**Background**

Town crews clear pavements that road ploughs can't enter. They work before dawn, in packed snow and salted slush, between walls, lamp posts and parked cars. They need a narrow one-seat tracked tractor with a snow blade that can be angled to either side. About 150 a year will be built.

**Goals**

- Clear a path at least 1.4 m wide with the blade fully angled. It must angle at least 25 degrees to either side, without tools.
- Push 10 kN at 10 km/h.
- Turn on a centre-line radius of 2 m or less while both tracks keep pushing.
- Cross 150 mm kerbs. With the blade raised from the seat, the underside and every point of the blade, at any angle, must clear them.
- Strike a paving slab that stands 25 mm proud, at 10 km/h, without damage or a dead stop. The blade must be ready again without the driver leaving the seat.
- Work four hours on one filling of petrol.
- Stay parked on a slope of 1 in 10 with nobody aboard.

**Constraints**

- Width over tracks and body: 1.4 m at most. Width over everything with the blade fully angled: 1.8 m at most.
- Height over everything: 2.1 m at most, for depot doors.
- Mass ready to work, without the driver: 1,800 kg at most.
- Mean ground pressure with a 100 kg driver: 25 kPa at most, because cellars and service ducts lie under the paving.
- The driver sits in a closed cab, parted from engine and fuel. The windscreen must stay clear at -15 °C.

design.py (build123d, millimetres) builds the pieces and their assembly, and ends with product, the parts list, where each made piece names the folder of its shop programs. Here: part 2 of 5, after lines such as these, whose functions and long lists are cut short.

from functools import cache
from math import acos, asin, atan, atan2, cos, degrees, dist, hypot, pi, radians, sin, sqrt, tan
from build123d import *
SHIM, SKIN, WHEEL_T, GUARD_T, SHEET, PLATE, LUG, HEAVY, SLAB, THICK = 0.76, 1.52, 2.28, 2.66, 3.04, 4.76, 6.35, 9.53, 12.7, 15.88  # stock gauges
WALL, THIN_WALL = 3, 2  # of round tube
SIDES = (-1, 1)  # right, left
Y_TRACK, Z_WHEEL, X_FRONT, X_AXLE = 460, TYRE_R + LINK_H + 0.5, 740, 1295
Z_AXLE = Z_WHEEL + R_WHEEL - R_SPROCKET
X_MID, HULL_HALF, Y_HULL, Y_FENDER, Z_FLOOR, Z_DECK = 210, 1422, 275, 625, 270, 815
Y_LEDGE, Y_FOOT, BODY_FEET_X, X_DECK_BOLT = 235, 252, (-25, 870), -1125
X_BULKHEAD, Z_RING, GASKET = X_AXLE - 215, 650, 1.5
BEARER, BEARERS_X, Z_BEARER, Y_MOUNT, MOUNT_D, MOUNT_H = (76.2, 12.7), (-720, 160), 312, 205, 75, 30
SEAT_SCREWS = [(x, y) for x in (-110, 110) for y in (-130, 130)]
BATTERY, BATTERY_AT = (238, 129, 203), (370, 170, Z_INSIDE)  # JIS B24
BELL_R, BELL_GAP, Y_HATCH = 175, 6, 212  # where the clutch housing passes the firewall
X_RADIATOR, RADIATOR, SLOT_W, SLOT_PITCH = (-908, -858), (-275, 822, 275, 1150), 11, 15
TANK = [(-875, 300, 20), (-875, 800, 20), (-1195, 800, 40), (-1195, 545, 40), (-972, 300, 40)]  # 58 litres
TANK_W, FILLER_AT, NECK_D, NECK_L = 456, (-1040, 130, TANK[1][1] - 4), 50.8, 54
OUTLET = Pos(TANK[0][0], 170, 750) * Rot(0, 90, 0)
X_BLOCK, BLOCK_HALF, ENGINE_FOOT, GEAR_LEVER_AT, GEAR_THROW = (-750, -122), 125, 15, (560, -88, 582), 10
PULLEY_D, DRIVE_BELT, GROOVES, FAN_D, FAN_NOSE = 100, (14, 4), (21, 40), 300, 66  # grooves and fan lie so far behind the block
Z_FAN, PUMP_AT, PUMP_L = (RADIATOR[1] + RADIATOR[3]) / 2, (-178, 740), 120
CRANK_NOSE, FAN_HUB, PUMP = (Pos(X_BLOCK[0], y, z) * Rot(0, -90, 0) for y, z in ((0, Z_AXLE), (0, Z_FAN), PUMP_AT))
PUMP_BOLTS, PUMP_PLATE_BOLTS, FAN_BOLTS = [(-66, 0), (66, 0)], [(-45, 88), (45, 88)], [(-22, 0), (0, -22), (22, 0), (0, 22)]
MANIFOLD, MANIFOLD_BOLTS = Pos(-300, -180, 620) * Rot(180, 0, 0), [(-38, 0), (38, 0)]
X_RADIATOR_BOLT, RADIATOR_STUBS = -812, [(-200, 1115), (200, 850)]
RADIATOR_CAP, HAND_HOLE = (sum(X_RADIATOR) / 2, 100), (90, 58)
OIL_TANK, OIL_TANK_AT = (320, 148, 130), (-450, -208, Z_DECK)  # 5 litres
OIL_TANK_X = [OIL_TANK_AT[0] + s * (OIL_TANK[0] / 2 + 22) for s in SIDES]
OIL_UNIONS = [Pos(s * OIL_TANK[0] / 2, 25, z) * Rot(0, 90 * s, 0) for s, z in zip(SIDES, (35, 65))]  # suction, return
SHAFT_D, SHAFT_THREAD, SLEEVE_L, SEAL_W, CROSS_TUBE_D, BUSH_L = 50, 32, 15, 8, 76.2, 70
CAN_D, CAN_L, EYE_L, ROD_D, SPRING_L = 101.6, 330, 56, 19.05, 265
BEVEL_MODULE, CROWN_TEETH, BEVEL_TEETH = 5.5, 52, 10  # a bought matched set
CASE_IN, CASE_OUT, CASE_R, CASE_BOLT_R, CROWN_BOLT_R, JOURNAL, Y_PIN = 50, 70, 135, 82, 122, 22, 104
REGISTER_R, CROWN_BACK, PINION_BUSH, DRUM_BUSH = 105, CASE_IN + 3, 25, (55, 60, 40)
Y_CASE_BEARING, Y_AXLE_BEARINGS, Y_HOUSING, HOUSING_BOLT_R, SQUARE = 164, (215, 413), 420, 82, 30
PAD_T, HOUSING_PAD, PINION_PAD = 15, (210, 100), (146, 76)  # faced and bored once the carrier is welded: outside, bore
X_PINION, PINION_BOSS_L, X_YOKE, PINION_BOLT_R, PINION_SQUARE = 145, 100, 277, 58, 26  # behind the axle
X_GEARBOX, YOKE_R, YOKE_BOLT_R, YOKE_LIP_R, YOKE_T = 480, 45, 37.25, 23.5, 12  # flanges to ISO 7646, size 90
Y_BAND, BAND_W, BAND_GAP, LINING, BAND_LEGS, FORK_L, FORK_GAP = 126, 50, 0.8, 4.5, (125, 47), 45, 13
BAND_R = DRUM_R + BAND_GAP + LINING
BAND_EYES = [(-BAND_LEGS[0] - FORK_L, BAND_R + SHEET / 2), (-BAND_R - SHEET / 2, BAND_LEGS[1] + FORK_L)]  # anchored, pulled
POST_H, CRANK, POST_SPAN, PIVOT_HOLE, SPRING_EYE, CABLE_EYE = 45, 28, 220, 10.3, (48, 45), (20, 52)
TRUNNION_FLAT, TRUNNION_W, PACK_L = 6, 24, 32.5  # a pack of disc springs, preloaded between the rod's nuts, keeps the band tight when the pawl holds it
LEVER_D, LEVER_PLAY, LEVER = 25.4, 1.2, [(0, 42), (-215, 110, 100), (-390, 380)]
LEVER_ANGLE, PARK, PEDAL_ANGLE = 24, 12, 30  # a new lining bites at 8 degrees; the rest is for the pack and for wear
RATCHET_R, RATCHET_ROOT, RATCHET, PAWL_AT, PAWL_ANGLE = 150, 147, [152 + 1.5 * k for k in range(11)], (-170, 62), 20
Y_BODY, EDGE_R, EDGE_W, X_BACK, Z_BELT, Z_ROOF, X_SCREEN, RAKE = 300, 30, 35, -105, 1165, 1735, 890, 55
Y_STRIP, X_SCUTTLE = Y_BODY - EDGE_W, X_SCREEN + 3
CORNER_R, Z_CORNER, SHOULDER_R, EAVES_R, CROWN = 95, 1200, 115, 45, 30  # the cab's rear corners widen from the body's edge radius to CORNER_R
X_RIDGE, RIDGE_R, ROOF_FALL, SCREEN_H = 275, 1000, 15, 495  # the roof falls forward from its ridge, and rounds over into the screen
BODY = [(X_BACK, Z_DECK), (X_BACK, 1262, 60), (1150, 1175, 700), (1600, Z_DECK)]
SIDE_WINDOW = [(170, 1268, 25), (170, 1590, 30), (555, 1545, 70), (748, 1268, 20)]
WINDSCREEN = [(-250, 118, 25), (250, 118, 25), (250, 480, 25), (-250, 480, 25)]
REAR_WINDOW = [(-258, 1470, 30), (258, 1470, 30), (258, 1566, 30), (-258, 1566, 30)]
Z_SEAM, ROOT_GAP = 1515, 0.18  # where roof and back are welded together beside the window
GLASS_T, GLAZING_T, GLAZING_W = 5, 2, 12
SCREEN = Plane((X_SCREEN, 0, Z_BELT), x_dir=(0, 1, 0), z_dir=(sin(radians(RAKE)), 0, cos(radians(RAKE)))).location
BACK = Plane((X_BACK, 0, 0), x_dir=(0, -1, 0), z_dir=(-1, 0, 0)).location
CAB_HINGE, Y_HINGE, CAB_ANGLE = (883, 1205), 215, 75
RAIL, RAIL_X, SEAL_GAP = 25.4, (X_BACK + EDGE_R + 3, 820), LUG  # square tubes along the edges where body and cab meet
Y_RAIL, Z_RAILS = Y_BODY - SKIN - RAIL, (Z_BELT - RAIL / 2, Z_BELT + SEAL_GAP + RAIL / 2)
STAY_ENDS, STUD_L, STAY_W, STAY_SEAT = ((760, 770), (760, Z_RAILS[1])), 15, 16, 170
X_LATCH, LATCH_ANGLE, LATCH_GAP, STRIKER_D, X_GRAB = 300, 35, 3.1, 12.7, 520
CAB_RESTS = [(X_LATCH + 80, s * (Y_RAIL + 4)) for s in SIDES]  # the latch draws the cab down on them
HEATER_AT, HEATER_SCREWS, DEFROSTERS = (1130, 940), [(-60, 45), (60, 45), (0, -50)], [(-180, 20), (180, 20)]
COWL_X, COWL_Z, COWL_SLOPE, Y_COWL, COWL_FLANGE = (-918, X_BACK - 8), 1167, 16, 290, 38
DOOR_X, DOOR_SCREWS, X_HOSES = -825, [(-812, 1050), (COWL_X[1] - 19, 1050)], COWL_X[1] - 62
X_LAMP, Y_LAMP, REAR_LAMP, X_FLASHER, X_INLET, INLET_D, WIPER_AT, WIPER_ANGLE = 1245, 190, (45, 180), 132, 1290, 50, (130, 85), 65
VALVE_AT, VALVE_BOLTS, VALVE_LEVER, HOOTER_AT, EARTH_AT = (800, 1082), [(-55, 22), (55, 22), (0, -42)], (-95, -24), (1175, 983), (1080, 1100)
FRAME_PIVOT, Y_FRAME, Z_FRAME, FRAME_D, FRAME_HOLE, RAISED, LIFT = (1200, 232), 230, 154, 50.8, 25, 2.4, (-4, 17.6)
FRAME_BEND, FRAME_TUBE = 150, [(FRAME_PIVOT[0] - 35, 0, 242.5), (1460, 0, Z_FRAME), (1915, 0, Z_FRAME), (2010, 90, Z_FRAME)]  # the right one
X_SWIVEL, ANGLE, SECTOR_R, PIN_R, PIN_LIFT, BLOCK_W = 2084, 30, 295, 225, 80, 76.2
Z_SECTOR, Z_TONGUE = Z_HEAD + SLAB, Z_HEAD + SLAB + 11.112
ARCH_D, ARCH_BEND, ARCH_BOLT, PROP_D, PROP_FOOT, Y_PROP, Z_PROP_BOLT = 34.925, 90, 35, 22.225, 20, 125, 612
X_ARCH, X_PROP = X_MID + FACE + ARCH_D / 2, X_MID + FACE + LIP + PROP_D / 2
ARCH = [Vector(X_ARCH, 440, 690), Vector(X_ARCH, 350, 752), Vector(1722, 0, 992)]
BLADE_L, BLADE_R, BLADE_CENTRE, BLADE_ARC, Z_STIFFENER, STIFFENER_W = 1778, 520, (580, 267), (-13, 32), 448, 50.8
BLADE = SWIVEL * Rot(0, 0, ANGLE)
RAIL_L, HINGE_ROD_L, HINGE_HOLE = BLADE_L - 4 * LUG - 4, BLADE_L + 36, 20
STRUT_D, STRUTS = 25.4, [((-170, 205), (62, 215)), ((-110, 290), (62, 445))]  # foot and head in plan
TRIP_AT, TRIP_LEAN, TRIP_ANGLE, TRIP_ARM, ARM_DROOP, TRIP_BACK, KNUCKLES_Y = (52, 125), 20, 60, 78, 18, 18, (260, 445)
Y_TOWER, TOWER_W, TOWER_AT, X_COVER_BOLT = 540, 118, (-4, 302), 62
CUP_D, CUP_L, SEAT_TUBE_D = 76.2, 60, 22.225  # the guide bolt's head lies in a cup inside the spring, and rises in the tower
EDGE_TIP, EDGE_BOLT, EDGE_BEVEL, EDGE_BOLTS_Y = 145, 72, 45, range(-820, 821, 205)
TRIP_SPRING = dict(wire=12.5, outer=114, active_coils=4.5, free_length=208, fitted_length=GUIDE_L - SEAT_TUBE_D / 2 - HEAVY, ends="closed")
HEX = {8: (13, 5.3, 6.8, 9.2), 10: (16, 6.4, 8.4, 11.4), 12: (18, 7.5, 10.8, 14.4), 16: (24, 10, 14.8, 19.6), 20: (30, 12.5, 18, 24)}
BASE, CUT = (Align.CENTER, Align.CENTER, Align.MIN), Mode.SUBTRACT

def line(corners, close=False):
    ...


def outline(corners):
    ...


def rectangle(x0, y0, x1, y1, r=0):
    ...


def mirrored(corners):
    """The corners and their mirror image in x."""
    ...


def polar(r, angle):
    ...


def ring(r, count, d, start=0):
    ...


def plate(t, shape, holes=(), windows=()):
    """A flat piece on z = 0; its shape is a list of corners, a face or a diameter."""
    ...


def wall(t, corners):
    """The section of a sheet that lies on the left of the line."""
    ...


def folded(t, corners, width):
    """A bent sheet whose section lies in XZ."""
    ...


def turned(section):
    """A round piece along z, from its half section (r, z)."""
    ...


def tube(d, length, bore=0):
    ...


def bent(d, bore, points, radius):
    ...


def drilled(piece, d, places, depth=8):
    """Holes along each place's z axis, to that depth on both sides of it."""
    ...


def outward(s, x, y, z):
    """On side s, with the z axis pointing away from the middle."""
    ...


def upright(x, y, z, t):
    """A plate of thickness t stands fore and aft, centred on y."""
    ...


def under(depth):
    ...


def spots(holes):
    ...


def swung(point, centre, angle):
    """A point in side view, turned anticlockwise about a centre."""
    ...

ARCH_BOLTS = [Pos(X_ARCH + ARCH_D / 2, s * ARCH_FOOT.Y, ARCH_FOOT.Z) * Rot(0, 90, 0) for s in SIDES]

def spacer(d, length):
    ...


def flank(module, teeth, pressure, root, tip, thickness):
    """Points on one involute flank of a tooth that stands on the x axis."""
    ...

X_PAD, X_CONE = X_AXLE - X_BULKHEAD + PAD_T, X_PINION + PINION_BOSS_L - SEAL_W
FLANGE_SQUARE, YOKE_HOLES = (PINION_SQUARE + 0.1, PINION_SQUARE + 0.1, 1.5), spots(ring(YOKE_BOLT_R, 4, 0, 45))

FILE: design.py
# The shims are picked in thickness to set the case's bearings and the crown's backlash, and are laid in sealant.

def make_pinion_shim():
    return plate(SHIM, PINION_PAD[0], [(0, 0, PINION_PAD[1] + 0.5), *ring(PINION_BOLT_R, 4, 11, 45)])


def make_housing_shim():
    return plate(SHIM, 204, [(0, 0, HOUSING_PAD[1] + 0.5), *ring(HOUSING_BOLT_R, 6, 11)])


def bevel(teeth, mate, shift, back):
    """A straight bevel gear with its apex at the origin; back: the corners (r, z) that close its body."""
    m, cone = BEVEL_MODULE, atan2(teeth, mate)
    reach, virtual = m * hypot(teeth, mate) / 2, teeth / cos(cone)
    pitch = m * virtual / 2
    point = lambda h, y, f=1: Vector(reach * sin(cone) + h * cos(cone), y, reach * cos(cone) - h * sin(cone)) * f
    side = flank(m, virtual, 20, pitch + (shift - 1.45) * m, pitch + (shift + 0.9) * m, m * (pi / 2 + 0.73 * shift) - 0.5)
    profile = [*side, *((x, -y) for x, y in side[::-1])]
    tooth = Solid.make_loft([Wire.make_polygon([point(x - pitch, y, f) for x, y in profile]) for f in (0.995, 0.765)], ruled=True)
    with BuildPart() as part:
        add(turned([*((p.X, p.Z) for p in (point((shift - 1.25) * m, 0, f) for f in (0.76, 1))), *back]))
        with PolarLocations(0, teeth):
            add(tooth)
    return part.part


def make_crown_wheel():  # its bore is centred on the case's register
    wheel = bevel(CROWN_TEETH, BEVEL_TEETH, -0.45, [(141, CROWN_BACK), (REGISTER_R + 0.01, CROWN_BACK), (REGISTER_R + 0.01, 31)])
    return drilled(wheel, 10, [Pos(0, 0, CROWN_BACK) * at for at in spots(ring(CROWN_BOLT_R, 6, 0, 30))], 15)


X_TAIL = X_YOKE - YOKE_T - 2  # the pinion ends short of its washer


def make_bevel_pinion():
    with BuildPart() as part:
        add(bevel(BEVEL_TEETH, CROWN_TEETH, 0.45, [(25, X_PINION + SEAL_W), (19.01, X_PINION + SEAL_W), (19.01, X_CONE - 0.5), (0, X_CONE - 0.5), (0, 109)]))
        with BuildSketch(Plane.XY.offset(X_TAIL)):
            RectangleRounded(PINION_SQUARE, PINION_SQUARE, 2)
        extrude(amount=X_CONE - 1 - X_TAIL)
        with Locations((0, 0, X_TAIL)):
            Hole(6, 28)
    return part.part


# Steering brakes and pedals

def make_brake_band():
    """Three quarters of a turn, from the anchor behind its top to the rod that pulls its other end up."""
    with BuildPart() as part:
        with BuildSketch(Plane.XZ):
            with BuildLine(mode=Mode.PRIVATE) as path:
                Line((-BAND_R, BAND_LEGS[1]), (-BAND_R, 0))
                CenterArc((0, 0), BAND_R, 180, 270)
                Line((0, BAND_R), (-BAND_LEGS[0], BAND_R))
            add(Face(path.wire().offset_2d(SHEET, side=Side.RIGHT)))
        extrude(amount=BAND_W / 2, both=True)
    return part.part


def make_brake_lining():
    with BuildPart() as part:
        with BuildSketch(Plane.XZ):
            Circle(BAND_R)
            Circle(BAND_R - LINING, mode=CUT)
            add(outline(rectangle(-BAND_R - 1, 0, 0, BAND_R + 1)), mode=CUT)
        extrude(amount=BAND_W / 2, both=True)
    return part.part


def make_band_lug():
    half = [(-15, 15, 14), (25, 15, 20), (FORK_L + 30, 6), (FORK_L + 30, SHEET / 2 + 0.15), (FORK_L, SHEET / 2 + 0.15)]
    return plate(LUG, [*half, *((c[0], -c[1], *c[2:]) for c in half[::-1])], [(0, 0, PIVOT_HOLE)])


def make_anchor_lug():
    back, top = X_BULKHEAD + SLAB - X_AXLE - BAND_EYES[0][0], Z_RING - Z_AXLE - BAND_EYES[0][1]
    return plate(SLAB, [(back, -40), (14, -14, 12), (14, top), (back, top)], [(0, 0, PIVOT_HOLE)])


def make_trunnion():
    with BuildPart() as part:
        Cylinder(LEVER_D / 2, LEVER_D + 2 * LUG, rotation=(90, 0, 0))
        with Locations(Pos(0, 0, TRUNNION_FLAT), under(TRUNNION_FLAT)):
            Box(2 * LEVER_D, TRUNNION_W, LEVER_D, align=BASE, mode=CUT)
        Hole(5.25)
    return part.part


POST_FRONT = [(16, -POST_H), (14, 14, 12)]


def make_lever_post():
    return plate(LUG, [(-30, -POST_H), *POST_FRONT, (-14, 14, 12)], [(0, 0, PIVOT_HOLE)])


def make_parking_sector():
    teeth = [polar(r, angle) for angle in RATCHET for r in (RATCHET_R, RATCHET_ROOT)]
    return plate(LUG, [(-42, -POST_H), *POST_FRONT, (*polar(RATCHET_R, RATCHET[0] - 6), 6), *teeth, (-42, -20, 20)], [(0, 0, PIVOT_HOLE)])


PAWL_TIP = swung(tuple((Vector(polar(RATCHET_ROOT, RATCHET[1])) + Vector(polar(RATCHET_R, RATCHET[2]))) / 2)[:2], (0, 0), -PARK)
PAWL = Pos(PAWL_AT) * Rot(0, 0, degrees(atan2(PAWL_TIP[1] - PAWL_AT[1], PAWL_TIP[0] - PAWL_AT[0])) + PAWL_ANGLE)  # thrown off


def make_parking_pawl():
    tip = dist(PAWL_AT, PAWL_TIP)
    return plate(LUG, [(tip, 0), (tip - 10, 17), (14, 17, 4), (-5, 78, 6), (-20, 74, 6), (-14, -13, 12), (10, -13, 10), (tip - 14, 5)], [(0, 0, PIVOT_HOLE)])


def make_pawl_stop():
    return tube(12, LUG)


def foot(heel, angle, back, holes):
    """A plate of a lever or pedal: it rests on its toe, and its heel comes down after that angle."""
    corners = [(60, -POST_H), (45, -POST_H), (36, -22, 6), (-22, -22, 6), swung((-heel, -POST_H), (0, 0), -angle), *back, (SPRING_EYE[0] + 10, 60, 8), (50, -10, 10)]
    return plate(LUG, corners, [(0, 0, PIVOT_HOLE), (*SPRING_EYE, 7), *holes])


def make_lever_cheek():
    return foot(38, LEVER_ANGLE, [(-60, 10, 30), (-186, 46, 12), (-178, 112, 12), (10, 62, 30)], [(CRANK, 0, LEVER_D + 0.3), (*PAWL_AT, PIVOT_HOLE)])


def make_pedal_foot():
    return foot(55, PEDAL_ANGLE, [(-35, 68, 10)], [(*CABLE_EYE, 7)])


def make_steering_lever():
    return bent(LEVER_D, LEVER_D - 2 * WALL, [c[:2] for c in LEVER], LEVER[1][2])


PEDAL = ((0, 25), (-75, 200))


def make_pedal_rod():
    return tube(ROD_D, dist(*PEDAL))


def make_pedal_pad():
    return tube(80, PLATE)


# Body, cab and cowl

@cache
def body_side_form(inset=0):
    """The solid that a body side is pressed round: its outer face on z = 0, drawn on past the lower edge."""
    (x0, z0), *middle, (x1, z1) = BODY
    run = 60 * (x1 - middle[-1][0]) / (middle[-1][1] - z1)
    with BuildPart() as part:
        with BuildSketch(Plane.XY.offset(inset)):
            add(outline([(x0, z0 - 60), *middle, (x1 + run, z1 - 60)]))
            if inset:
                offset(amount=-inset, kind=Kind.INTERSECTION)
        extrude(amount=100)
        fillet(part.edges().group_by(Axis.Z)[0].sort_by(Axis.Y)[1:], EDGE_R - inset)
    return part.part


def side_panel(outside, inside, low, s, holes, windows, notch=None):
    """A pressed side whose edge rounds over into roof or bonnet."""
    with BuildPart() as part:
        add(outside)
        add(inside, mode=CUT)
        split(bisect_by=Plane.XY.offset(EDGE_W), keep=Keep.BOTTOM)
        split(bisect_by=Plane.XZ.offset(-low), keep=Keep.BOTTOM)
        with BuildSketch(Plane.XY.offset(-1)):
            for window in windows + [notch] * bool(notch):
                add(outline(window))
            for x, z, d in holes:
                with Locations((x, z)):
                    Circle(d / 2)
        extrude(amount=2 * EDGE_W, mode=CUT)
    return part.part if s > 0 else part.part.mirror(Plane.XY)


def cab_outline(depth, inset, draft=0):
    """The cab in side view at that depth from its side, drawn on past the belt line; inset: so far under its outer face."""
    rounding = lambda r: r - sqrt(max((r - inset) ** 2 - max(r - min(depth, 2 * Y_BODY - depth), 0) ** 2, 0))
    edge, corner, drop = rounding(EDGE_R) + (EDGE_W - depth) * tan(radians(draft)), rounding(CORNER_R), rounding(EAVES_R) + CROWN * (1 - depth / Y_BODY) ** 2
    low, top, fall, rake = Z_BELT - 60 + inset, Z_ROOF - drop, radians(ROOF_FALL), radians(RAKE)
    on_screen = lambda up: (X_SCREEN - edge * sin(rake) - up * cos(rake), Z_BELT - edge * cos(rake) + up * sin(rake))
    ridge, (x, z) = X_RIDGE - drop * tan(fall / 2), on_screen(0)
    brow = ((top - z) * cos(fall) + (ridge - x) * sin(fall)) / sin(rake - fall)
    shoulder, foot = SHOULDER_R - (corner + drop) / 2, on_screen((low - z) / sin(rake))
    back = [(X_BACK + edge, Z_CORNER), (X_BACK + edge, Z_CORNER + 60), (X_BACK + corner, Z_CORNER + 240), (X_BACK + corner, top - shoulder - 10)]
    roof = [back[-1], (X_BACK + corner, top, shoulder), (ridge, top, RIDGE_R - drop), (*on_screen(brow), (brow - SCREEN_H - 5) / tan((rake - fall) / 2)), foot]
    with BuildLine() as path:
        Polyline(foot, (X_BACK + edge, low), back[0])
        Bezier(*back)
        add(line(roof))
    return Pos(0, 0, depth) * Wire(path.edges())


@cache
def cab_side_form(inset=0):
    return Solid.make_loft([cab_outline(inset + (EDGE_W - inset) * (k / 8) ** 2, inset, draft=4) for k in range(10)])


@cache
def roof_form(inset=0):
    depths = (EDGE_R, EDGE_W, 45, 60, 80, 100, 125, 160, 220)
    return upright(0, Y_BODY, 0, 0) * Solid.make_loft([cab_outline(depth, inset) for depth in (*depths, Y_BODY, *(2 * Y_BODY - d for d in depths[::-1]))])


COCKPIT = rectangle(X_BACK - 10, Z_BELT, X_SCUTTLE, Z_ROOF)
LEVER_SLOT = [(VALVE_AT[0] + VALVE_LEVER[0] + x, VALVE_AT[1] + VALVE_LEVER[1] + z, r) for x, z, r in rectangle(-20, -16, 20, 16, 10)]
HEATER_HOLES = [(HEATER_AT[0] + x, HEATER_AT[1] + z, 8.5) for x, z in HEATER_SCREWS]

PIERCED = {"right body": ([*((VALVE_AT[0] + x, VALVE_AT[1] + z, 11) for x, z in VALVE_BOLTS), (*HOOTER_AT, 11), (*EARTH_AT, 8.5)], [LEVER_SLOT]), "left body": (HEATER_HOLES, []),
           "right cab": ([], [SIDE_WINDOW]), "left cab": ([(X_LATCH, Z_RAILS[1], 12.5)], [SIDE_WINDOW])}


def make_right_body_side():
    return side_panel(body_side_form(), body_side_form(SKIN), Z_DECK + 0.5, -1, *PIERCED["right body"], COCKPIT)


def make_left_body_side():
    return side_panel(body_side_form(), body_side_form(SKIN), Z_DECK + 0.5, 1, *PIERCED["left body"], COCKPIT)


def make_right_cab_side():
    return side_panel(cab_side_form(), cab_side_form(SKIN), Z_BELT + 3, -1, *PIERCED["right cab"])


def make_left_cab_side():
    return side_panel(cab_side_form(), cab_side_form(SKIN), Z_BELT + 3, 1, *PIERCED["left cab"])


def on_bonnet(x, y=0):
    """On the bonnet's outer face, with the z axis square to it."""
    path = line(BODY[1:])
    point = path.intersect(Axis((x, 0, 0), (0, 1, 0)))[0]
    way = path.tangent_at(Vector(point))
    return Pos(x, y, point.Y) * Rot(0, -degrees(atan(way.Y / way.X)), 0)


def make_bonnet():
    ends = [on_bonnet(x).position for x in (BODY[-1][0] - 3, X_SCUTTLE)]
    sheet = folded(SKIN, [(ends[0].X, ends[0].Z), BODY[2], (ends[1].X, ends[1].Z)], 2 * Y_STRIP)
    return drilled(drilled(sheet, 11, [on_bonnet(X_LAMP, s * Y_LAMP) for s in SIDES]), INLET_D + 0.4, [on_bonnet(X_INLET)])


def make_body_back():
    return plate(SKIN, rectangle(-Y_STRIP, Z_DECK, Y_STRIP, Z_BELT))


def rail(length):
    with BuildSketch() as section:
        RectangleRounded(RAIL, RAIL, 2 * THIN_WALL)
        RectangleRounded(RAIL - 2 * THIN_WALL, RAIL - 2 * THIN_WALL, THIN_WALL, mode=CUT)
    return plate(length, section.sketch)


SIDE_RAIL_L, CROSS_RAIL_L, LATCH_HOLE = RAIL_X[1] - RAIL_X[0], 2 * Y_STRIP, Pos(0, RAIL / 2, X_LATCH - RAIL_X[0]) * Rot(90, 0, 0)


def make_belt_rail():
    return rail(SIDE_RAIL_L)


def make_latch_rail():
    return drilled(rail(SIDE_RAIL_L), 12.2, [LATCH_HOLE], 2 * RAIL)


def make_cross_rail():  # at the back of body and cab, and behind their hinge lugs
    return rail(CROSS_RAIL_L)


def make_cab_seal():
    back = [(RAIL_X[1], Y_BODY - 5), (X_BACK + 5, Y_BODY - 5, 25)]
    return plate(1.5 * SEAL_GAP, wall(19, [*back, *((c[0], -c[1], *c[2:]) for c in back[::-1])]), [(*p, 13) for p in CAB_RESTS])


def make_scuttle_flap():  # closes the gap between bonnet and windscreen
    return plate(GLAZING_T, rectangle(-22, -Y_STRIP, 11, Y_STRIP))


STUD_END = STUD_L + STAY_W + 0.4
STAY_STUD = [(0, 0), (ROD_D / 2, 0), (ROD_D / 2, STUD_L), (5.97, STUD_L), (5.97, STUD_END), (3.9, STUD_END), (3.9, STUD_END + 3), (5, STUD_END + 3), (5, STUD_END + 14),
             (4, STUD_END + 15), (0, STUD_END + 15)]  # M10
GRAB_D, GRAB_BEND, GRAB = 9.525, 20, [(-60, 0, 0), (-60, 0, 45), (60, 0, 45), (60, 0, 0)]


def make_stay_stud():
    return turned(STAY_STUD)


def make_grab_handle():
    return bent(GRAB_D, 0, GRAB, GRAB_BEND)


def make_latch_hook():  # its claw draws the cab down on the seal, and its tail stops on the striker when it is open
    r, claw = STRIKER_D / 2, Z_RAILS[0] - Z_RAILS[1] - STRIKER_D / 2
    tail = [(*swung((x, z), (0, 0), LATCH_ANGLE), radius) for x, z, radius in ((r + 10, claw, 3), (r, claw, 1), (r, -22, 2))]
    corners = [(-92, 30, 6), (-84, 44, 6), (-10, 14, 10), (16, 14, 12), *tail, (-r, -23, 2), (-r, claw), (12, claw, 1), (10, claw - 10, 4), (-18, claw - 10, 10), (-18, 0, 8)]
    return plate(PLATE, corners, windows=[rectangle(-4.1, -4.1, 4.1, 4.1)])


def make_striker():
    return tube(STRIKER_D, 16)


def make_body_foot():
    return plate(SHEET, rectangle(-25, Y_LEDGE - Y_FOOT, 25, Y_BODY - SKIN - Y_FOOT), [(0, 0, 9)])


def make_nut_pad():
    return plate(HEAVY, rectangle(-25, -15, 25, 15), [(0, 0, 8)])


def make_cowl_foot():
    return plate(SHEET, rectangle(-28, -17, 28, 17), [(0, 0, 9)])


PANEL_SCREWS = [(-110, 0), (110, 0)]


def make_dash():
    return plate(SHEET, rectangle(SKIN - Y_BODY, -55, Y_BODY - SKIN, 55), [(*p, 9) for p in PANEL_SCREWS + DEFROSTERS], [rectangle(-90, -32, 90, 32, 5)])


def cab_strip(low, high):
    """The crowned sheet between the cab's sides, from its back up and forward to the screen."""
    with BuildPart() as part:
        add(roof_form())
        add(roof_form(SKIN), mode=CUT)
        with Locations((0, 0, low)):
            Box(4 * X_SCREEN, 2 * (Y_STRIP - ROOT_GAP), high - low, align=BASE, mode=Mode.INTERSECT)
        extrude(SCREEN * outline(rectangle(-Y_BODY, -100, Y_BODY, SCREEN_H)), 20, both=True, mode=CUT)
        extrude(BACK * outline(REAR_WINDOW), CORNER_R / 2, both=True, mode=CUT)
    return part.part


def make_roof():
    return drilled(cab_strip(Z_SEAM, Z_ROOF + 1), 13, [Pos(X_FLASHER, 0, Z_ROOF)])


def make_cab_back():
    return cab_strip(Z_BELT + 2.5, Z_SEAM - ROOT_GAP)


def make_screen_frame():
    return plate(SKIN, rectangle(-Y_STRIP, 2, Y_STRIP, SCREEN_H), [(*WIPER_AT, 13)], [WINDSCREEN])


def pane(window):
    return plate(GLASS_T, Face(line(window, close=True).offset_2d(GLAZING_W)))


def glazing(window):
    return plate(GLAZING_T, Face(line(window, close=True).offset_2d(GLAZING_W)), windows=[window])


def make_side_gasket():
    return glazing(SIDE_WINDOW)


def make_windscreen_gasket():
    return glazing(WINDSCREEN)


def rear_glazing(inset, t, windows=()):
    """A layer inside the rear window, which follows the cab's corners."""
    rim = Face(line(REAR_WINDOW, close=True).offset_2d(GLAZING_W - 3))
    return (BACK * Pos(0, 0, -CORNER_R / 2) * plate(CORNER_R, rim, windows=windows) & roof_form(inset)) - roof_form(inset + t)


def hinge_lug(surface, x0, x1):
    """A lug round the cab's hinge, whose foot lies on a surface from x0 to x1."""
    h = (surface.inverse() * Pos(CAB_HINGE[0], 0, CAB_HINGE[1])).position.Z
    return plate(SHEET, [(x0, -h), (x1, -h), (x1, 4 - h), (7, 8.5, 8), (-8.5, 8.5, 8), (-8.5, -8)], [(0, 0, 8.3)])


SCUTTLE, SCREEN_UP = on_bonnet(X_SCUTTLE), SCREEN * Rot(0, 0, 90)


def make_bonnet_lug():
    return hinge_lug(SCUTTLE, 11, 30)


def make_cab_lug():
    return hinge_lug(SCREEN_UP, 0, 18)


COWL_L = (COWL_X[1] - COWL_X[0]) / cos(radians(COWL_SLOPE))


def cowl_z(x):
    return COWL_Z + (x - COWL_X[0]) * tan(radians(COWL_SLOPE))


def make_cowl_top():
    with BuildPart() as part:
        with Locations((COWL_L / 2 - 6, 0)):
            add(folded(SKIN, mirrored([(Y_COWL, -COWL_FLANGE), (Y_COWL, 0, 6)]), COWL_L - 12), rotation=(0, 0, 90))
        with Locations(REAR_LAMP):
            Cylinder(5.5, 10, mode=CUT)
        with Locations((COWL_L / 2 + 30, 0)), GridLocations(SLOT_PITCH, 380, 44, 2):  # let the cooling air out on both sides of the engine
            Box(SLOT_W, 150, 10, mode=CUT)
        with BuildSketch(), Locations(((RADIATOR_CAP[0] - COWL_X[0]) / cos(radians(COWL_SLOPE)), RADIATOR_CAP[1])):  # the radiator is filled through it
            SlotOverall(*HAND_HOLE, rotation=90)
        extrude(amount=5, both=True, mode=CUT)
    return part.part


def cowl_end(x, wing, top, screw, windows):
    """A wall across the cowl at x, with two wings that take the doors."""
    y, way = Y_COWL - SKIN, 1 if wing > 0 else -1
    with BuildPart() as part:
        with BuildSketch(Plane.XY.offset(Z_DECK)):
            add(wall(SKIN, [(x + wing, way * y), (x, way * y, 4), (x, -way * y, 4), (x + wing, -way * y)]))
        extrude(amount=top - Z_DECK, dir=(0, 0, 1))
        with BuildSketch(Plane.YZ.offset(x)):
            for window in windows:
                add(outline(window))
        extrude(amount=5, both=True, mode=CUT)
        with Locations((screw[0], 0, screw[1])):
            Cylinder(4.5, 2 * Y_COWL, rotation=(90, 0, 0), mode=CUT)
    return part.part


def make_cowl_back():  # the radiator draws its air through these slots
    slots = [rectangle(y - 82, z, y + 82, z + SLOT_W) for y in (-173, 0, 173) for z in range(RADIATOR[1] + 23, RADIATOR[3] - 23, SLOT_PITCH)]
    return cowl_end(COWL_X[0], 120, COWL_Z - 6, DOOR_SCREWS[0], slots)


def make_cowl_front():
    return cowl_end(COWL_X[1], -40, cowl_z(COWL_X[1] - 40) - 6, DOOR_SCREWS[1], [rectangle(-215, 860, 215, 1300, 30)])


def make_engine_door():
    drop, x = (COWL_FLANGE + 2) / cos(radians(COWL_SLOPE)), COWL_X[1]
    corners = [(DOOR_X, Z_DECK + 1), (X_HOSES - 35, Z_DECK + 1), (X_HOSES - 35, Z_DECK + 40, 8), (x, Z_DECK + 40), (x, cowl_z(x) - drop), (DOOR_X, cowl_z(DOOR_X) - drop)]
    return plate(SKIN, corners, [(*p, 9) for p in DOOR_SCREWS])


def make_hose_grommet():
    return plate(GLAZING_T, [(-33, 0), (-23, 0), (-23, 31, 6), (23, 31, 6), (23, 0), (58, 0), (58, 38), (-33, 38, 8)])


def make_tank_shell():
    with BuildPart() as part:
        with BuildSketch(Plane.XZ):
            add(outline(TANK))
            offset(amount=-SKIN, mode=CUT)
            with Locations((TANK[0][0], TANK[0][1] + 200)):
                Rectangle(10, 0.1, mode=CUT)  # the seam
        extrude(amount=TANK_W / 2, both=True)
    return drilled(drilled(part.part, NECK_D + 0.3, [Pos(FILLER_AT)]), 16.3, [OUTLET])


def make_tank_end():  # its ear reaches the tail deck
    with BuildSketch() as end:
        add(outline(TANK))
        offset(amount=3)
        add(outline(rectangle(X_DECK_BOLT - 15, TANK[1][1], COWL_X[0] - 12, Z_DECK)))
    return plate(SHEET, end.sketch)


def make_filler_neck():
    return tube(NECK_D, NECK_L, NECK_D - 2 * THIN_WALL)


def make_oil_tank_top():  # with its ends and feet
    (length, width, height), r = OIL_TANK, 2.5
    hat = folded(WHEEL_T, mirrored([(-length / 2 - 40, 0), (WHEEL_T - length / 2, 0, r + WHEEL_T), (WHEEL_T - length / 2, height - WHEEL_T, r)]), width)
    feet = [Pos(x - OIL_TANK_AT[0], -Y_FOOT - OIL_TANK_AT[1]) for x in OIL_TANK_X]
    return drilled(drilled(drilled(hat, 9, feet), 16.3, OIL_UNIONS), 30, [Pos(0, 0, height)])


def make_oil_tank_trough():
    length, width, height = OIL_TANK
    trough = Rot(0, 0, 90) * folded(WHEEL_T, mirrored([(-width / 2, height - WHEEL_T), (-width / 2, 15, 5)]), length - 2 * WHEEL_T)
    return fillet(trough.edges().filter_by(Axis.Y).group_by(Axis.Z)[-1], 3)


def make_pump_plate():  # the pump's shaft enters its fork from the side
    holes = [*((*p, 9) for p in PUMP_BOLTS), *((*p, 11) for p in PUMP_PLATE_BOLTS)]
    return plate(HEAVY, mirrored([(13, 13, 12), (13, -22), (85, -22, 15), (70, 108, 15)]), holes)


# Push frame and arch

def frame_path(s):
    return [(x, -s * y, z) for x, y, z in FRAME_TUBE]


def frame_tube(s):
    return drilled(bent(FRAME_D, FRAME_D - 2 * PLATE, frame_path(s), FRAME_BEND), FRAME_HOLE, [outward(1, FRAME_PIVOT[0], 0, FRAME_PIVOT[1])], FRAME_D)


def make_right_frame_tube():
    return frame_tube(-1)


def make_left_frame_tube():
    return frame_tube(1)


BRACE_X, BRACE_W, BRACE_ANGLE, BRACE_SPAN = 1605, 38.1, 22, Y_FRAME - FRAME_D / 2


def make_frame_brace():
    half, skew = BRACE_SPAN / cos(radians(BRACE_ANGLE)), BRACE_W / 2 * tan(radians(BRACE_ANGLE))
    return plate(LUG, [(s * BRACE_W / 2, e * half + s * skew) for s, e in ((-1, -1), (1, -1), (1, 1), (-1, 1))])


SWIVEL_HOLES = [(0, 0, 20.3), (-PIN_R, 0, 16.5)]


def make_head_plate():
    return plate(SLAB, [(-362, -Y_FRAME - 8), (-145, -Y_FRAME - 8, 10), (40, -35, 35), (40, 35, 35), (-145, Y_FRAME + 8, 10), (-362, Y_FRAME + 8)], SWIVEL_HOLES)


def make_tongue_block():
    return plate(Z_TONGUE - Z_SECTOR, rectangle(-357, -BLOCK_W / 2, -SECTOR_R - 5, BLOCK_W / 2))


def make_tongue():
    return plate(HEAVY, [(-355, -36), (36, -36, 35), (36, 36, 35), (-355, 36)], SWIVEL_HOLES)


def make_lift_lug():
    with BuildSketch() as segment:
        with Locations((0, -5)):
            Circle(53)
        split(bisect_by=Plane.XZ, keep=Keep.BOTTOM)
    return plate(LUG, segment.sketch, [(0, 24, 16.3)])


PIN_D, PIN_BEND, LEAD_IN, ANGLING_PIN = 15.875, 24, 3, [(0, 0, -85), (0, 0, 30), (95, 0, 47)]


def pointed(rod):
    """With a lead-in at both ends."""
    return chamfer(rod.faces().filter_by(GeomType.PLANE).edges(), LEAD_IN)


def make_angling_pin():
    return pointed(bent(PIN_D, 0, ANGLING_PIN, PIN_BEND))


def make_pin_collar():
    return tube(32, SHEET, 16.1)


ARCH_PATH = [*(Vector(p.X, -p.Y, p.Z) for p in ARCH[:2]), *ARCH[::-1]]


def make_arch():  # its feet are bolted unflattened
    return drilled(bent(ARCH_D, ARCH_D - 2 * PLATE, ARCH_PATH, ARCH_BEND), 13, ARCH_BOLTS, 45)


def prop_top(s):
    """The plane in which a prop touches the underside of the arch."""
    a, b = (Vector(p.X, s * p.Y, p.Z) for p in ARCH[1:])
    way = (b - a).normalized()
    normal = (Vector(0, 0, 1) - way * way.Z).normalized()
    return Plane(a - normal * ARCH_D / 2, z_dir=normal)


PROP_TOP = prop_top(1).intersect(Axis((X_PROP, Y_PROP, 0), (0, 0, 1))).Z
PROP_MITRE = degrees(acos(prop_top(1).z_dir.Z))


def mitred(d, length, start, end, bore=0):
    """A bar or tube along z whose ends are cut at these angles about y."""
    with BuildPart() as part:
        add(Pos(0, 0, -length) * tube(d, 3 * length, bore))
        split(bisect_by=Plane(Rot(0, start, 0)))
        split(bisect_by=Plane(Pos(0, 0, length) * Rot(0, end, 0)), keep=Keep.BOTTOM)
    return part.part


PROP_L = PROP_TOP - Z_PROP_BOLT + PROP_FOOT + 1.1


def make_arch_prop():
    return drilled(Rot(0, 0, 90) * mitred(PROP_D, PROP_L, 0, PROP_MITRE), 13, [Pos(0, 0, PROP_FOOT) * Rot(0, 90, 0)], PROP_D)


def make_arch_lug():
    return plate(LUG, [(-20, -20, 18), (20, -20, 18), (20, 60), (-20, 60)], [(0, 0, 12.3), (0, 68, ARCH_D + 0.2)])


# Blade; its x axis points forward from the swivel bolt

def on_skin(angle, depth=0, lead=0):
    x, z = polar(BLADE_R + depth, angle)
    dz, dx = polar(lead, angle)
    return BLADE_CENTRE[0] - x + dx, BLADE_CENTRE[1] + z + dz


def skin_line(depth, low=8, high=18):
    (a, b), r = BLADE_ARC, BLADE_R + depth
    return [on_skin(a, depth, -low), (*on_skin((a + b) / 2, r / cos(radians(b - a) / 2) - BLADE_R), r), on_skin(b, depth, high)]


def skin_back(z):
    return BLADE_CENTRE[0] - sqrt((BLADE_R + SHEET) ** 2 - (z - BLADE_CENTRE[1]) ** 2)


def make_blade_skin():
    return folded(SHEET, skin_line(0), BLADE_L)


def make_top_rail():
    return plate(LUG, rectangle(-STIFFENER_W, -RAIL_L / 2, 0, RAIL_L / 2))


STIFFENER_HOLES = [(X_COVER_BOLT - skin_back(Z_STIFFENER), s * Y_TOWER) for s in SIDES]


def make_stiffener():  # its notches clear the bumper's corners when the angled blade is right up
    notches = [[(-STIFFENER_W - 2, s * 618), (-16, s * 684, 10), (-STIFFENER_W - 2, s * 722)] for s in SIDES]
    return plate(LUG, rectangle(-STIFFENER_W, -RAIL_L / 2, 0, RAIL_L / 2), [(*p, 9) for p in STIFFENER_HOLES], notches)


TRIP_NOSE = [swung((TRIP_AT[0] + TRIP_BACK - 1, TRIP_AT[1]), TRIP_AT, angle) for angle in (-85, TRIP_LEAN - TRIP_ANGLE, 5, 52)]  # clears the trip plate


def make_end_rib():  # its toe stops the trip plate
    toe = [swung((TRIP_AT[0] + TRIP_BACK - dx, TRIP_AT[1] - down), TRIP_AT, TRIP_LEAN - TRIP_ANGLE) for dx, down in ((14, 50), (0, 50), (0, 32))]
    back = skin_line(56, 25)[::-1]
    return plate(LUG, [*toe, *TRIP_NOSE[1:], *skin_line(SHEET), (*back[0], 12), *back[1:]], [(*TRIP_AT, HINGE_HOLE), *((*on_skin(angle, 30), 9) for angle in (19, 32))])


def behind_skin(t, corners, holes=()):
    """An upright plate that is cut to the back of the skin."""
    with BuildSketch() as bracket:
        add(outline(corners))
        add(outline([*skin_line(SHEET), BLADE_CENTRE]), mode=CUT)
    return plate(t, bracket.sketch, holes)


TOWER_BACK = [(-62, 292), (-62, 310), (skin_back(Z_STIFFENER) - STIFFENER_W - 2, Z_STIFFENER + LUG)]


def make_tower_cheek():  # a gusset that tapers up to the stiffener
    foot, knee, (x, _) = TOWER_BACK
    return behind_skin(PLATE, [foot, (150, 260), (150, Z_STIFFENER), (x - 4, Z_STIFFENER), knee])


def make_hinge_lug():
    corners = [*TRIP_NOSE, skin_line(SHEET)[0], (150, Z_SECTOR - 20), (150, Z_SECTOR), (25, Z_SECTOR), (TRIP_AT[0] - 18, TRIP_AT[1] - 18, 14)]
    return behind_skin(LUG, corners, [(*TRIP_AT, HINGE_HOLE)])


def make_tower_seat():
    return plate(HEAVY, rectangle(-52, -TOWER_W / 2, 58, TOWER_W / 2), [(0, 0, CUP_D - 2 * WALL - 6)])


def make_tower_cup():  # it centres the spring's upper end
    return spacer(CUP_D, CUP_L)


def make_cup_floor():
    return tube(CUP_D, HEAVY, 20)

def make_tower_cover():
    foot, knee, (x, z) = TOWER_BACK
    return drilled(folded(SKIN, [foot, (*knee, 2), (x, z, 2), (X_COVER_BOLT + 18, z)], TOWER_W + 2 * PLATE), 9, [Pos(X_COVER_BOLT, 0, z)])


def make_sector():
    shoulder = [swung((-r, BLOCK_W / 2), (0, 0), -ANGLE) for r in (280, 330)]
    half = [*shoulder, (-120, 400, 200), (skin_back(Z_SECTOR + HEAVY), 465)]
    with BuildSketch() as sector:
        Circle(SECTOR_R)
        split(bisect_by=Plane.YZ, keep=Keep.BOTTOM)
        add(outline([*half, *((c[0], -c[1], *c[2:]) for c in half[::-1])]))
    return plate(HEAVY, sector.sketch, [(0, 0, 20.3), *((*polar(-PIN_R, ANGLE * k / 2), 16.5) for k in range(-2, 3))])


STRUT_RISE = Z_STIFFENER - Z_SECTOR - HEAVY


def strut_cut(k):
    """Length and mitre of a strut."""
    run = dist(*STRUTS[k])
    return hypot(run, STRUT_RISE), -degrees(atan2(run, STRUT_RISE))


def make_inner_strut():
    length, mitre = strut_cut(0)
    return mitred(STRUT_D, length, mitre, mitre, STRUT_D - 2 * THIN_WALL)


def make_outer_strut():
    length, mitre = strut_cut(1)
    return mitred(STRUT_D, length, mitre, mitre, STRUT_D - 2 * THIN_WALL)


def strut_place(k, s):
    (x0, y0), (x1, y1) = STRUTS[k]
    return BLADE * Pos(x0, s * y0, Z_SECTOR + HEAVY) * Rot(0, 0, s * degrees(atan2(y1 - y0, x1 - x0))) * Rot(0, -strut_cut(k)[1], 0)


def make_trip_plate():
    return plate(LUG, rectangle(-BLADE_L / 2, -100, BLADE_L / 2, 6), [(y, -EDGE_BOLT, 13) for y in EDGE_BOLTS_Y])


def make_trip_gusset():
    return plate(LUG, [(TRIP_BACK, -100), (TRIP_BACK, 17), (-20, 20, 12), (-50, -30, 8)], [(0, 0, HINGE_HOLE)])


def make_trip_knuckle():
    return plate(LUG, [(TRIP_BACK, -95), (TRIP_BACK, 17), (-17, 17, 16), (-17, -12, 12)], [(0, 0, HINGE_HOLE)])


def make_trip_arm():
    eye, upper, lower = (swung((-TRIP_ARM - dx, dz), (0, 0), ARM_DROOP - TRIP_LEAN) for dx, dz in ((0, 0), (16, 16), (16, -13)))
    return plate(LUG, [(TRIP_BACK, -52), (TRIP_BACK, 17), (*upper, 15), (*lower, 15)], [(0, 0, HINGE_HOLE), (*eye, 16.3)])


EDGE_SECTION = [(0, 0), (100, 0), (100, HEAVY), ((HEAVY - 2) / tan(radians(EDGE_BEVEL)), HEAVY), (0, 2)]


def make_cutting_edge():
    with BuildPart() as part:
        with BuildSketch(Plane.YZ):
            add(outline(EDGE_SECTION))
        extrude(amount=BLADE_L / 2, both=True)
        with Locations(*[Pos(y, EDGE_TIP - EDGE_BOLT) * under(0) for y in EDGE_BOLTS_Y]):
            CounterSinkHole(6.5, 13.5, counter_sink_angle=90)
    return part.part


ROD_PINS = [Pos(0, 0, s * (BLADE_L / 2 + 4.3)) * Rot(0, 90, 0) for s in SIDES]


def make_hinge_rod():
    return drilled(Pos(0, 0, -HINGE_ROD_L / 2) * pointed(tube(ROD_D, HINGE_ROD_L)), 8, ROD_PINS, ROD_D)


def make_spring_seat():
    return tube(TRIP_SPRING["outer"], HEAVY, 17)


def make_spring_boss():  # centres a trip spring on its seat
    return tube(TRIP_SPRING["outer"] - 2 * TRIP_SPRING["wire"] - 3, HEAVY, 45)


def make_seat_tube():  # the seat rocks on it between the trip arms
    return spacer(SEAT_TUBE_D, TOWER_W - 1)


# Bought parts

def hexagon(flats, height, bore=0):
    with BuildSketch() as face:
        RegularPolygon(flats / 2, 6, major_radius=False)
    return plate(height, face.sketch, [(0, 0, bore)] if bore else [])


@cache
def make_bolt(d, length):
    with BuildPart() as part:
        add(hexagon(*HEX[d][:2]))
        Cylinder(d / 2, length, rotation=(180, 0, 0), align=BASE)
    return part.part


@cache
def make_nut(d, lock):
    with BuildPart() as part:
        add(hexagon(HEX[d][0], HEX[d][2], d))
        if lock:
            add(tube(0.85 * HEX[d][0], HEX[d][3], d))
    return part.part


def make_fitted_bolt():  # it also dowels the case's halves
    with BuildPart() as part:
        add(make_bolt(16, 160))
        Cylinder(8.49, 132, rotation=(180, 0, 0), align=BASE)
    return part.part


def make_cone(d, outer, width, corner):
    return turned([(d / 2, corner), (d / 2 + corner, 0), (outer / 2 - 2.6, 0), (outer / 2 - 2.6, 2), (outer / 2 - 5.6, width - 2), (d / 2 + 3, width - 2), (d / 2 + 3, width), (d / 2, width)])


def make_cup(outer, width):
    return turned([(outer / 2 - 2.55, 2), (outer / 2, 2), (outer / 2, width), (outer / 2 - 5.55, width), (outer / 2 - 5.55, width - 2)])


def make_power_unit():
    with BuildPart() as part:
        for (x0, x1), half, (z0, z1) in ((X_BLOCK, BLOCK_HALF, (-70, 400)), ((-730, -140), 100, (400, 450)), ((-785, -720), 45, (350, 545)), ((100, X_GEARBOX - 60), 90, (-110, 110))):
            with Locations(((x0 + x1) / 2, 0, Z_AXLE + z0)):
                Box(x1 - x0, 2 * half, z1 - z0, align=BASE)
        with Locations(Pos(0, 0, Z_AXLE) * Rot(0, 90, 0)):
            add(turned([(0, -127), (BELL_R, -127), (BELL_R, 0), (100, 110), (45, 110), (45, X_GEARBOX - 1), (19.1, X_GEARBOX - 1), (19.1, X_GEARBOX - 40), (0, X_GEARBOX - 40)]))
        with Locations((-480, 0, Z_AXLE + 450)):
            add(turned([(0, 0), (35, 0), (35, 90), (100, 90), (100, 190), (80, 200), (0, 200)]))  # carburettor and air cleaner
        add(MANIFOLD * Pos(0, 0, -50) * plate(50, rectangle(-260, -60, 100, 25, 20)))
        with Locations(Pos(GEAR_LEVER_AT)):
            add(Pos(0, 0, -40) * tube(40, 48))
            add(Pos(0, 0, -24) * Rot(0, -90, 0) * tube(30, 160))
            Sphere(14.02, mode=CUT)
        with Locations(*[(x, 0, Z_BEARER + MOUNT_H) for x in BEARERS_X]):
            add(plate(ENGINE_FOOT, rectangle(-30, -Y_MOUNT - 23, 30, Y_MOUNT + 23), [(0, s * Y_MOUNT, 13) for s in SIDES]))
            Box(60, 160, 70, align=BASE)
        with Locations(CRANK_NOSE, FAN_HUB):
            Cylinder(10.05, 72, mode=CUT)
    return drilled(part.part, 10, BLOCK_HOLES, 20)


BLOCK_HOLES = [*(PUMP * at for at in spots(PUMP_PLATE_BOLTS)), *(MANIFOLD * at for at in spots(MANIFOLD_BOLTS))]


def make_gear_lever():  # about its ball
    with BuildPart() as part:
        Sphere(14)
        Cylinder(6, 225, align=BASE)
        with Locations((0, 0, 225)):
            Sphere(20)
    return part.part


def make_engine_mount():
    return turned([(0, -12), (6, -12), (6, 0), (MOUNT_D / 2, 0), (MOUNT_D / 2, MOUNT_H), (6, MOUNT_H), (6, MOUNT_H - 13), (0, MOUNT_H - 13)])


def pulley(grooves, nose=()):
    """On its shaft, with a groove for a ribbed belt at each of these heights."""
    r, w = PULLEY_D / 2, DRIVE_BELT[0] + 0.4
    rims = [c for z in grooves for c in ((r + 4, z - 2), (r + 4, z), (r, z), (r, z + w), (r + 4, z + w), (r + 4, z + w + 2))]
    return turned([(0, -30), (10, -30), (10, rims[0][1]), *rims, *nose, (0, [*rims, *nose][-1][1])])


def make_fan_pulley():
    return drilled(pulley(GROOVES[1:], [(32, 58), (32, FAN_NOSE)]), 8, [Pos(*p, FAN_NOSE) for p in FAN_BOLTS], 16)


def drive_belt(at, groove):
    """From the crankshaft's pulley to the one at that place; its ribs are left off"""
    (width, t), way = DRIVE_BELT, (CRANK_NOSE.inverse() * at).position
    with BuildPart() as part:
        with BuildSketch(Plane.XY.offset(groove + 0.2)):
            for d, mode in ((PULLEY_D + 2 * t, Mode.ADD), (PULLEY_D, CUT)):
                SlotCenterPoint(way / 2, way, d, mode=mode)
        extrude(amount=width)
    return part.part


def make_fan():
    with BuildPart() as part:
        add(plate(SHEET, 90, [(*p, 9) for p in FAN_BOLTS]))
        with PolarLocations(0, 6):
            add(Pos(0, 0, 4) * Rot(22, 0, 0) * plate(2, [(36, -16), (FAN_D / 2 - 2, -36, 22), (FAN_D / 2 - 2, 36, 22), (36, 16)]))
    return part.part


def make_radiator():  # flat tubes between two tanks, with shroud, hose stubs, cap and feet
    back, front = X_RADIATOR
    airways = [rectangle(y - SLOT_W / 2, RADIATOR[1] + 48, y + SLOT_W / 2, RADIATOR[3] - 55) for y in range(RADIATOR[0] + 35, RADIATOR[2] - 30, SLOT_PITCH)]
    with BuildPart() as part:
        add(Plane.YZ.offset(back) * plate(front - back, rectangle(*RADIATOR), windows=airways))
        with Locations(Plane.YZ.offset(front)):
            add(Pos(0, Z_FAN) * tube(FAN_D + 22, 40, FAN_D + 18))
            with Locations(*RADIATOR_STUBS):
                add(tube(32, 30, 28))
        with Locations((*RADIATOR_CAP, RADIATOR[3])):
            Cylinder(22, 16, align=BASE)
        with Locations(*[(X_RADIATOR_BOLT, s * Y_FOOT, Z_DECK) for s in SIDES]):
            add(plate(RADIATOR[1] - Z_DECK + 1, rectangle(back - X_RADIATOR_BOLT + 10, -17, 17, 17, 3), [(0, 0, 9)]))
    return part.part


def make_pump():
    with BuildPart() as part:
        add(Pos(0, 0, -PUMP_L) * plate(PUMP_L, rectangle(-50, -42, 50, 42, 15)))
        add(Pos(0, 0, -14) * plate(14, rectangle(-80, -18, 80, 18, 14), [(*p, 8) for p in PUMP_BOLTS]))
        Cylinder(10.05, 62, mode=CUT)
    return part.part


def make_silencer():  # from its inlet flange
    with BuildPart() as part:
        add(plate(8, rectangle(-52, -25, 52, 25, 14), [(*p, 11) for p in MANIFOLD_BOLTS]))
        Cylinder(22.5, 120, align=BASE)
        with Locations(Pos(100, 0, MANIFOLD.position.Z - Z_AXLE) * Rot(0, -90, 0)):
            add(turned([(0, 0), (44, 0), (50, 6), (50, 284), (44, 290), (22.5, 290), (22.5, 310), (0, 310)]))
    return part.part


def make_oil_plug():
    return turned([(0, -14), (15.3, -14), (15.3, 0), (20, 0), (20, 15), (17, 18), (0, 18)])


OUTPUT_FACE = 3 + YOKE_T
PROPELLER_L = X_AXLE - X_YOKE - X_GEARBOX - OUTPUT_FACE


def make_output_shaft():
    shaft = turned([(0, -39.9), (19, -39.9), (19, 3), (YOKE_R, 3), (YOKE_R, OUTPUT_FACE), (YOKE_LIP_R, OUTPUT_FACE), (YOKE_LIP_R, OUTPUT_FACE - 3), (0, OUTPUT_FACE - 3)])
    return drilled(shaft, 8, [Pos(0, 0, OUTPUT_FACE - YOKE_T / 2) * at for at in YOKE_HOLES])


def make_propeller_shaft():  # at its fitted length
    end = [(0, 0), (20, 0), (20, -2), (YOKE_LIP_R - 0.02, -2), (YOKE_LIP_R - 0.02, 0), (YOKE_R, 0), (YOKE_R, 8), (26, 8), (26, 45), (44, 53), (44, 100), (32, 110)]
    shaft = turned([*end, *((c[0], PROPELLER_L - c[1], *c[2:]) for c in end[::-1])])
    return drilled(shaft, 8.5, [Pos(0, 0, z) * at for z in (4, PROPELLER_L - 4) for at in YOKE_HOLES])


def make_fuel_nipple():  # with its dip tube
    with BuildPart() as part:
        add(turned([(3, -SKIN - 3), (11, -SKIN - 3), (11, -SKIN), (8, -SKIN), (8, 16), (3, 16)]))
        add(bent(8, 6, [(0, 0, -SKIN - 3), (0, 0, -30), (435, 0, -30)], 16))
    return part.part


COCK_PLUG = Pos(0, 0, 26) * Rot(0, -90, 0)


def make_fuel_cock():
    return drilled(turned([(8, 0), (13, 0), (13, 40), (4, 40), (4, 60), (3, 60), (3, 12), (8, 12)]), 12, [COCK_PLUG], 14)


def make_cock_lever():
    with BuildPart() as part:
        add(turned([(0, -15), (8, -15), (8, -13), (5.98, -13), (5.98, 13), (8, 13), (8, 20), (0, 20)]))
        add(Pos(0, 0, 16) * plate(4, rectangle(0, -5, 45, 5, 3)))
        Cylinder(3, 14, rotation=(0, 90, 0), mode=CUT)
    return part.part


def make_heater():  # y = 0 lies on the body side
    with BuildPart() as part:
        with Locations((0, -65, 0)):
            Box(170, 130, 140)
        with Locations(*[(x, 0, z) for x, z in HEATER_SCREWS]):
            Cylinder(4, 24, rotation=(90, 0, 0), mode=CUT)
    return part.part


def make_defroster():  # y is up
    with BuildPart() as part:
        add(plate(45, [(-45, 30), (-45, 15), (-18, -30), (18, -30), (45, 15), (45, 30)]))
        Cylinder(4, 16, rotation=(180, 0, 0), align=BASE)
        with Locations((0, 30, 37)):
            Box(82, 60, 8, mode=CUT)
        with Locations((0, -30, 25)):
            Cylinder(14, 70, rotation=(90, 0, 0), mode=CUT)
    return part.part


def make_air_inlet():  # a mushroom vent that feeds the heater
    with BuildPart() as part:
        add(turned([(22, -25), (INLET_D / 2, -25), (INLET_D / 2, 0), (29, 0), (29, 2), (25, 2), (25, 12), (36, 12), (36, 15), (22, 22, 30), (0, 22), (0, 17), (22, 17)]))
        with Locations((0, 0, 7.5)), PolarLocations(22, 4):
            Box(20, 28, 9, mode=CUT)
    return part.part


LATCH_GRIP = SKIN + RAIL + LATCH_GAP


def make_latch_handle():  # z points away from the cab
    with BuildPart() as part:
        add(turned([(0, -LATCH_GRIP - 17), (4, -LATCH_GRIP - 17), (4, -LATCH_GRIP), (6, -LATCH_GRIP), (6, 0), (13, 0), (9, 10), (9, 42, 4), (0, 42)]))
        with Locations(under(LATCH_GRIP)):
            Box(8.05, 8.05, PLATE - 0.3, align=BASE)
        add(Pos(0, 0, 30) * plate(10, rectangle(-105, -8, 0, 8, 6)))
    return part.part


FRAME_GRIP = FRAME_D + 1 + 2 * HEAVY
FRAME_PIN_HOLE = Pos(0, 0, FRAME_GRIP + 3) * Rot(0, 90, 0)


def make_frame_pin():  # it is drawn inward, away from the track
    return drilled(turned([(0, -5), (15, -5), (15, 0), (9.98, 0), (9.98, 83), (8, 85), (0, 85)]), 5, [FRAME_PIN_HOLE], 12)


def make_seat():
    with BuildPart() as part:
        with BuildSketch(Plane.XZ):
            add(outline([(-190, 0), (200, 0), (215, 100, 35), (-130, 80, 25), (-185, 450, 30), (-255, 450, 30), (-215, 130, 30)]))
        extrude(amount=220, both=True)
        with Locations(*SEAT_SCREWS):
            Cylinder(4, 22, align=BASE, mode=CUT)
    return part.part


POLES = [(x, 45, BATTERY[2]) for x in (-90, 90)]


def make_battery():
    with BuildPart() as part:
        Box(*BATTERY, align=BASE)
        with Locations(*POLES):
            Cylinder(8, 20, align=BASE)
    return part.part


def make_main_fuse():
    return plate(16, rectangle(-14, -14, 55, 14, 5), [(0, 0, 15.96)])


def make_switch_panel():
    with BuildPart() as part:
        add(plate(3, rectangle(-125, -45, 125, 45, 8), [(*p, 9) for p in PANEL_SCREWS]))
        Box(170, 56, 45, rotation=(180, 0, 0), align=BASE)
        with Locations((0, 15, 3)), GridLocations(45, 1, 4, 1):
            Cylinder(19, 5, align=BASE)
        with Locations((0, -25, 3)), GridLocations(36, 1, 5, 1):
            Cylinder(4, 18, align=BASE)
    return part.part


BALL_UP, LAMP_UP, LENS_X = 17, 80, 18

def make_lamp_mount():
    with BuildPart() as part:
        add(turned([(3, -20), (5, -20), (5, 0), (18, 0), (16, 4), (6, 6), (6, BALL_UP), (3, BALL_UP)]))
        with Locations((0, 0, BALL_UP)):
            Sphere(10)
    return part.part


def make_lamp_shell():  # about the ball of its mount, on which it stands as aimed and clamped
    with BuildPart() as part:
        with Locations(Pos(LENS_X, 0, LAMP_UP) * Rot(0, 90, 0)):
            add(turned([(0, 0), (71, 0), (71, -12), (68, -12), (66, -55, 50), (18, -82, 30), (0, -82)]))
        Cylinder(15, 24, align=BASE)
        Sphere(10.02, mode=CUT)
    return part.part


def make_lamp_lens():
    return Pos(LENS_X, 0, LAMP_UP) * Rot(0, 90, 0) * turned([(0, 0), (66, 0), (66, 4), (30, 22, 100), (0, 22)])


BULLET_AT = Pos(22, 0, 76) * Rot(0, 90, 0)
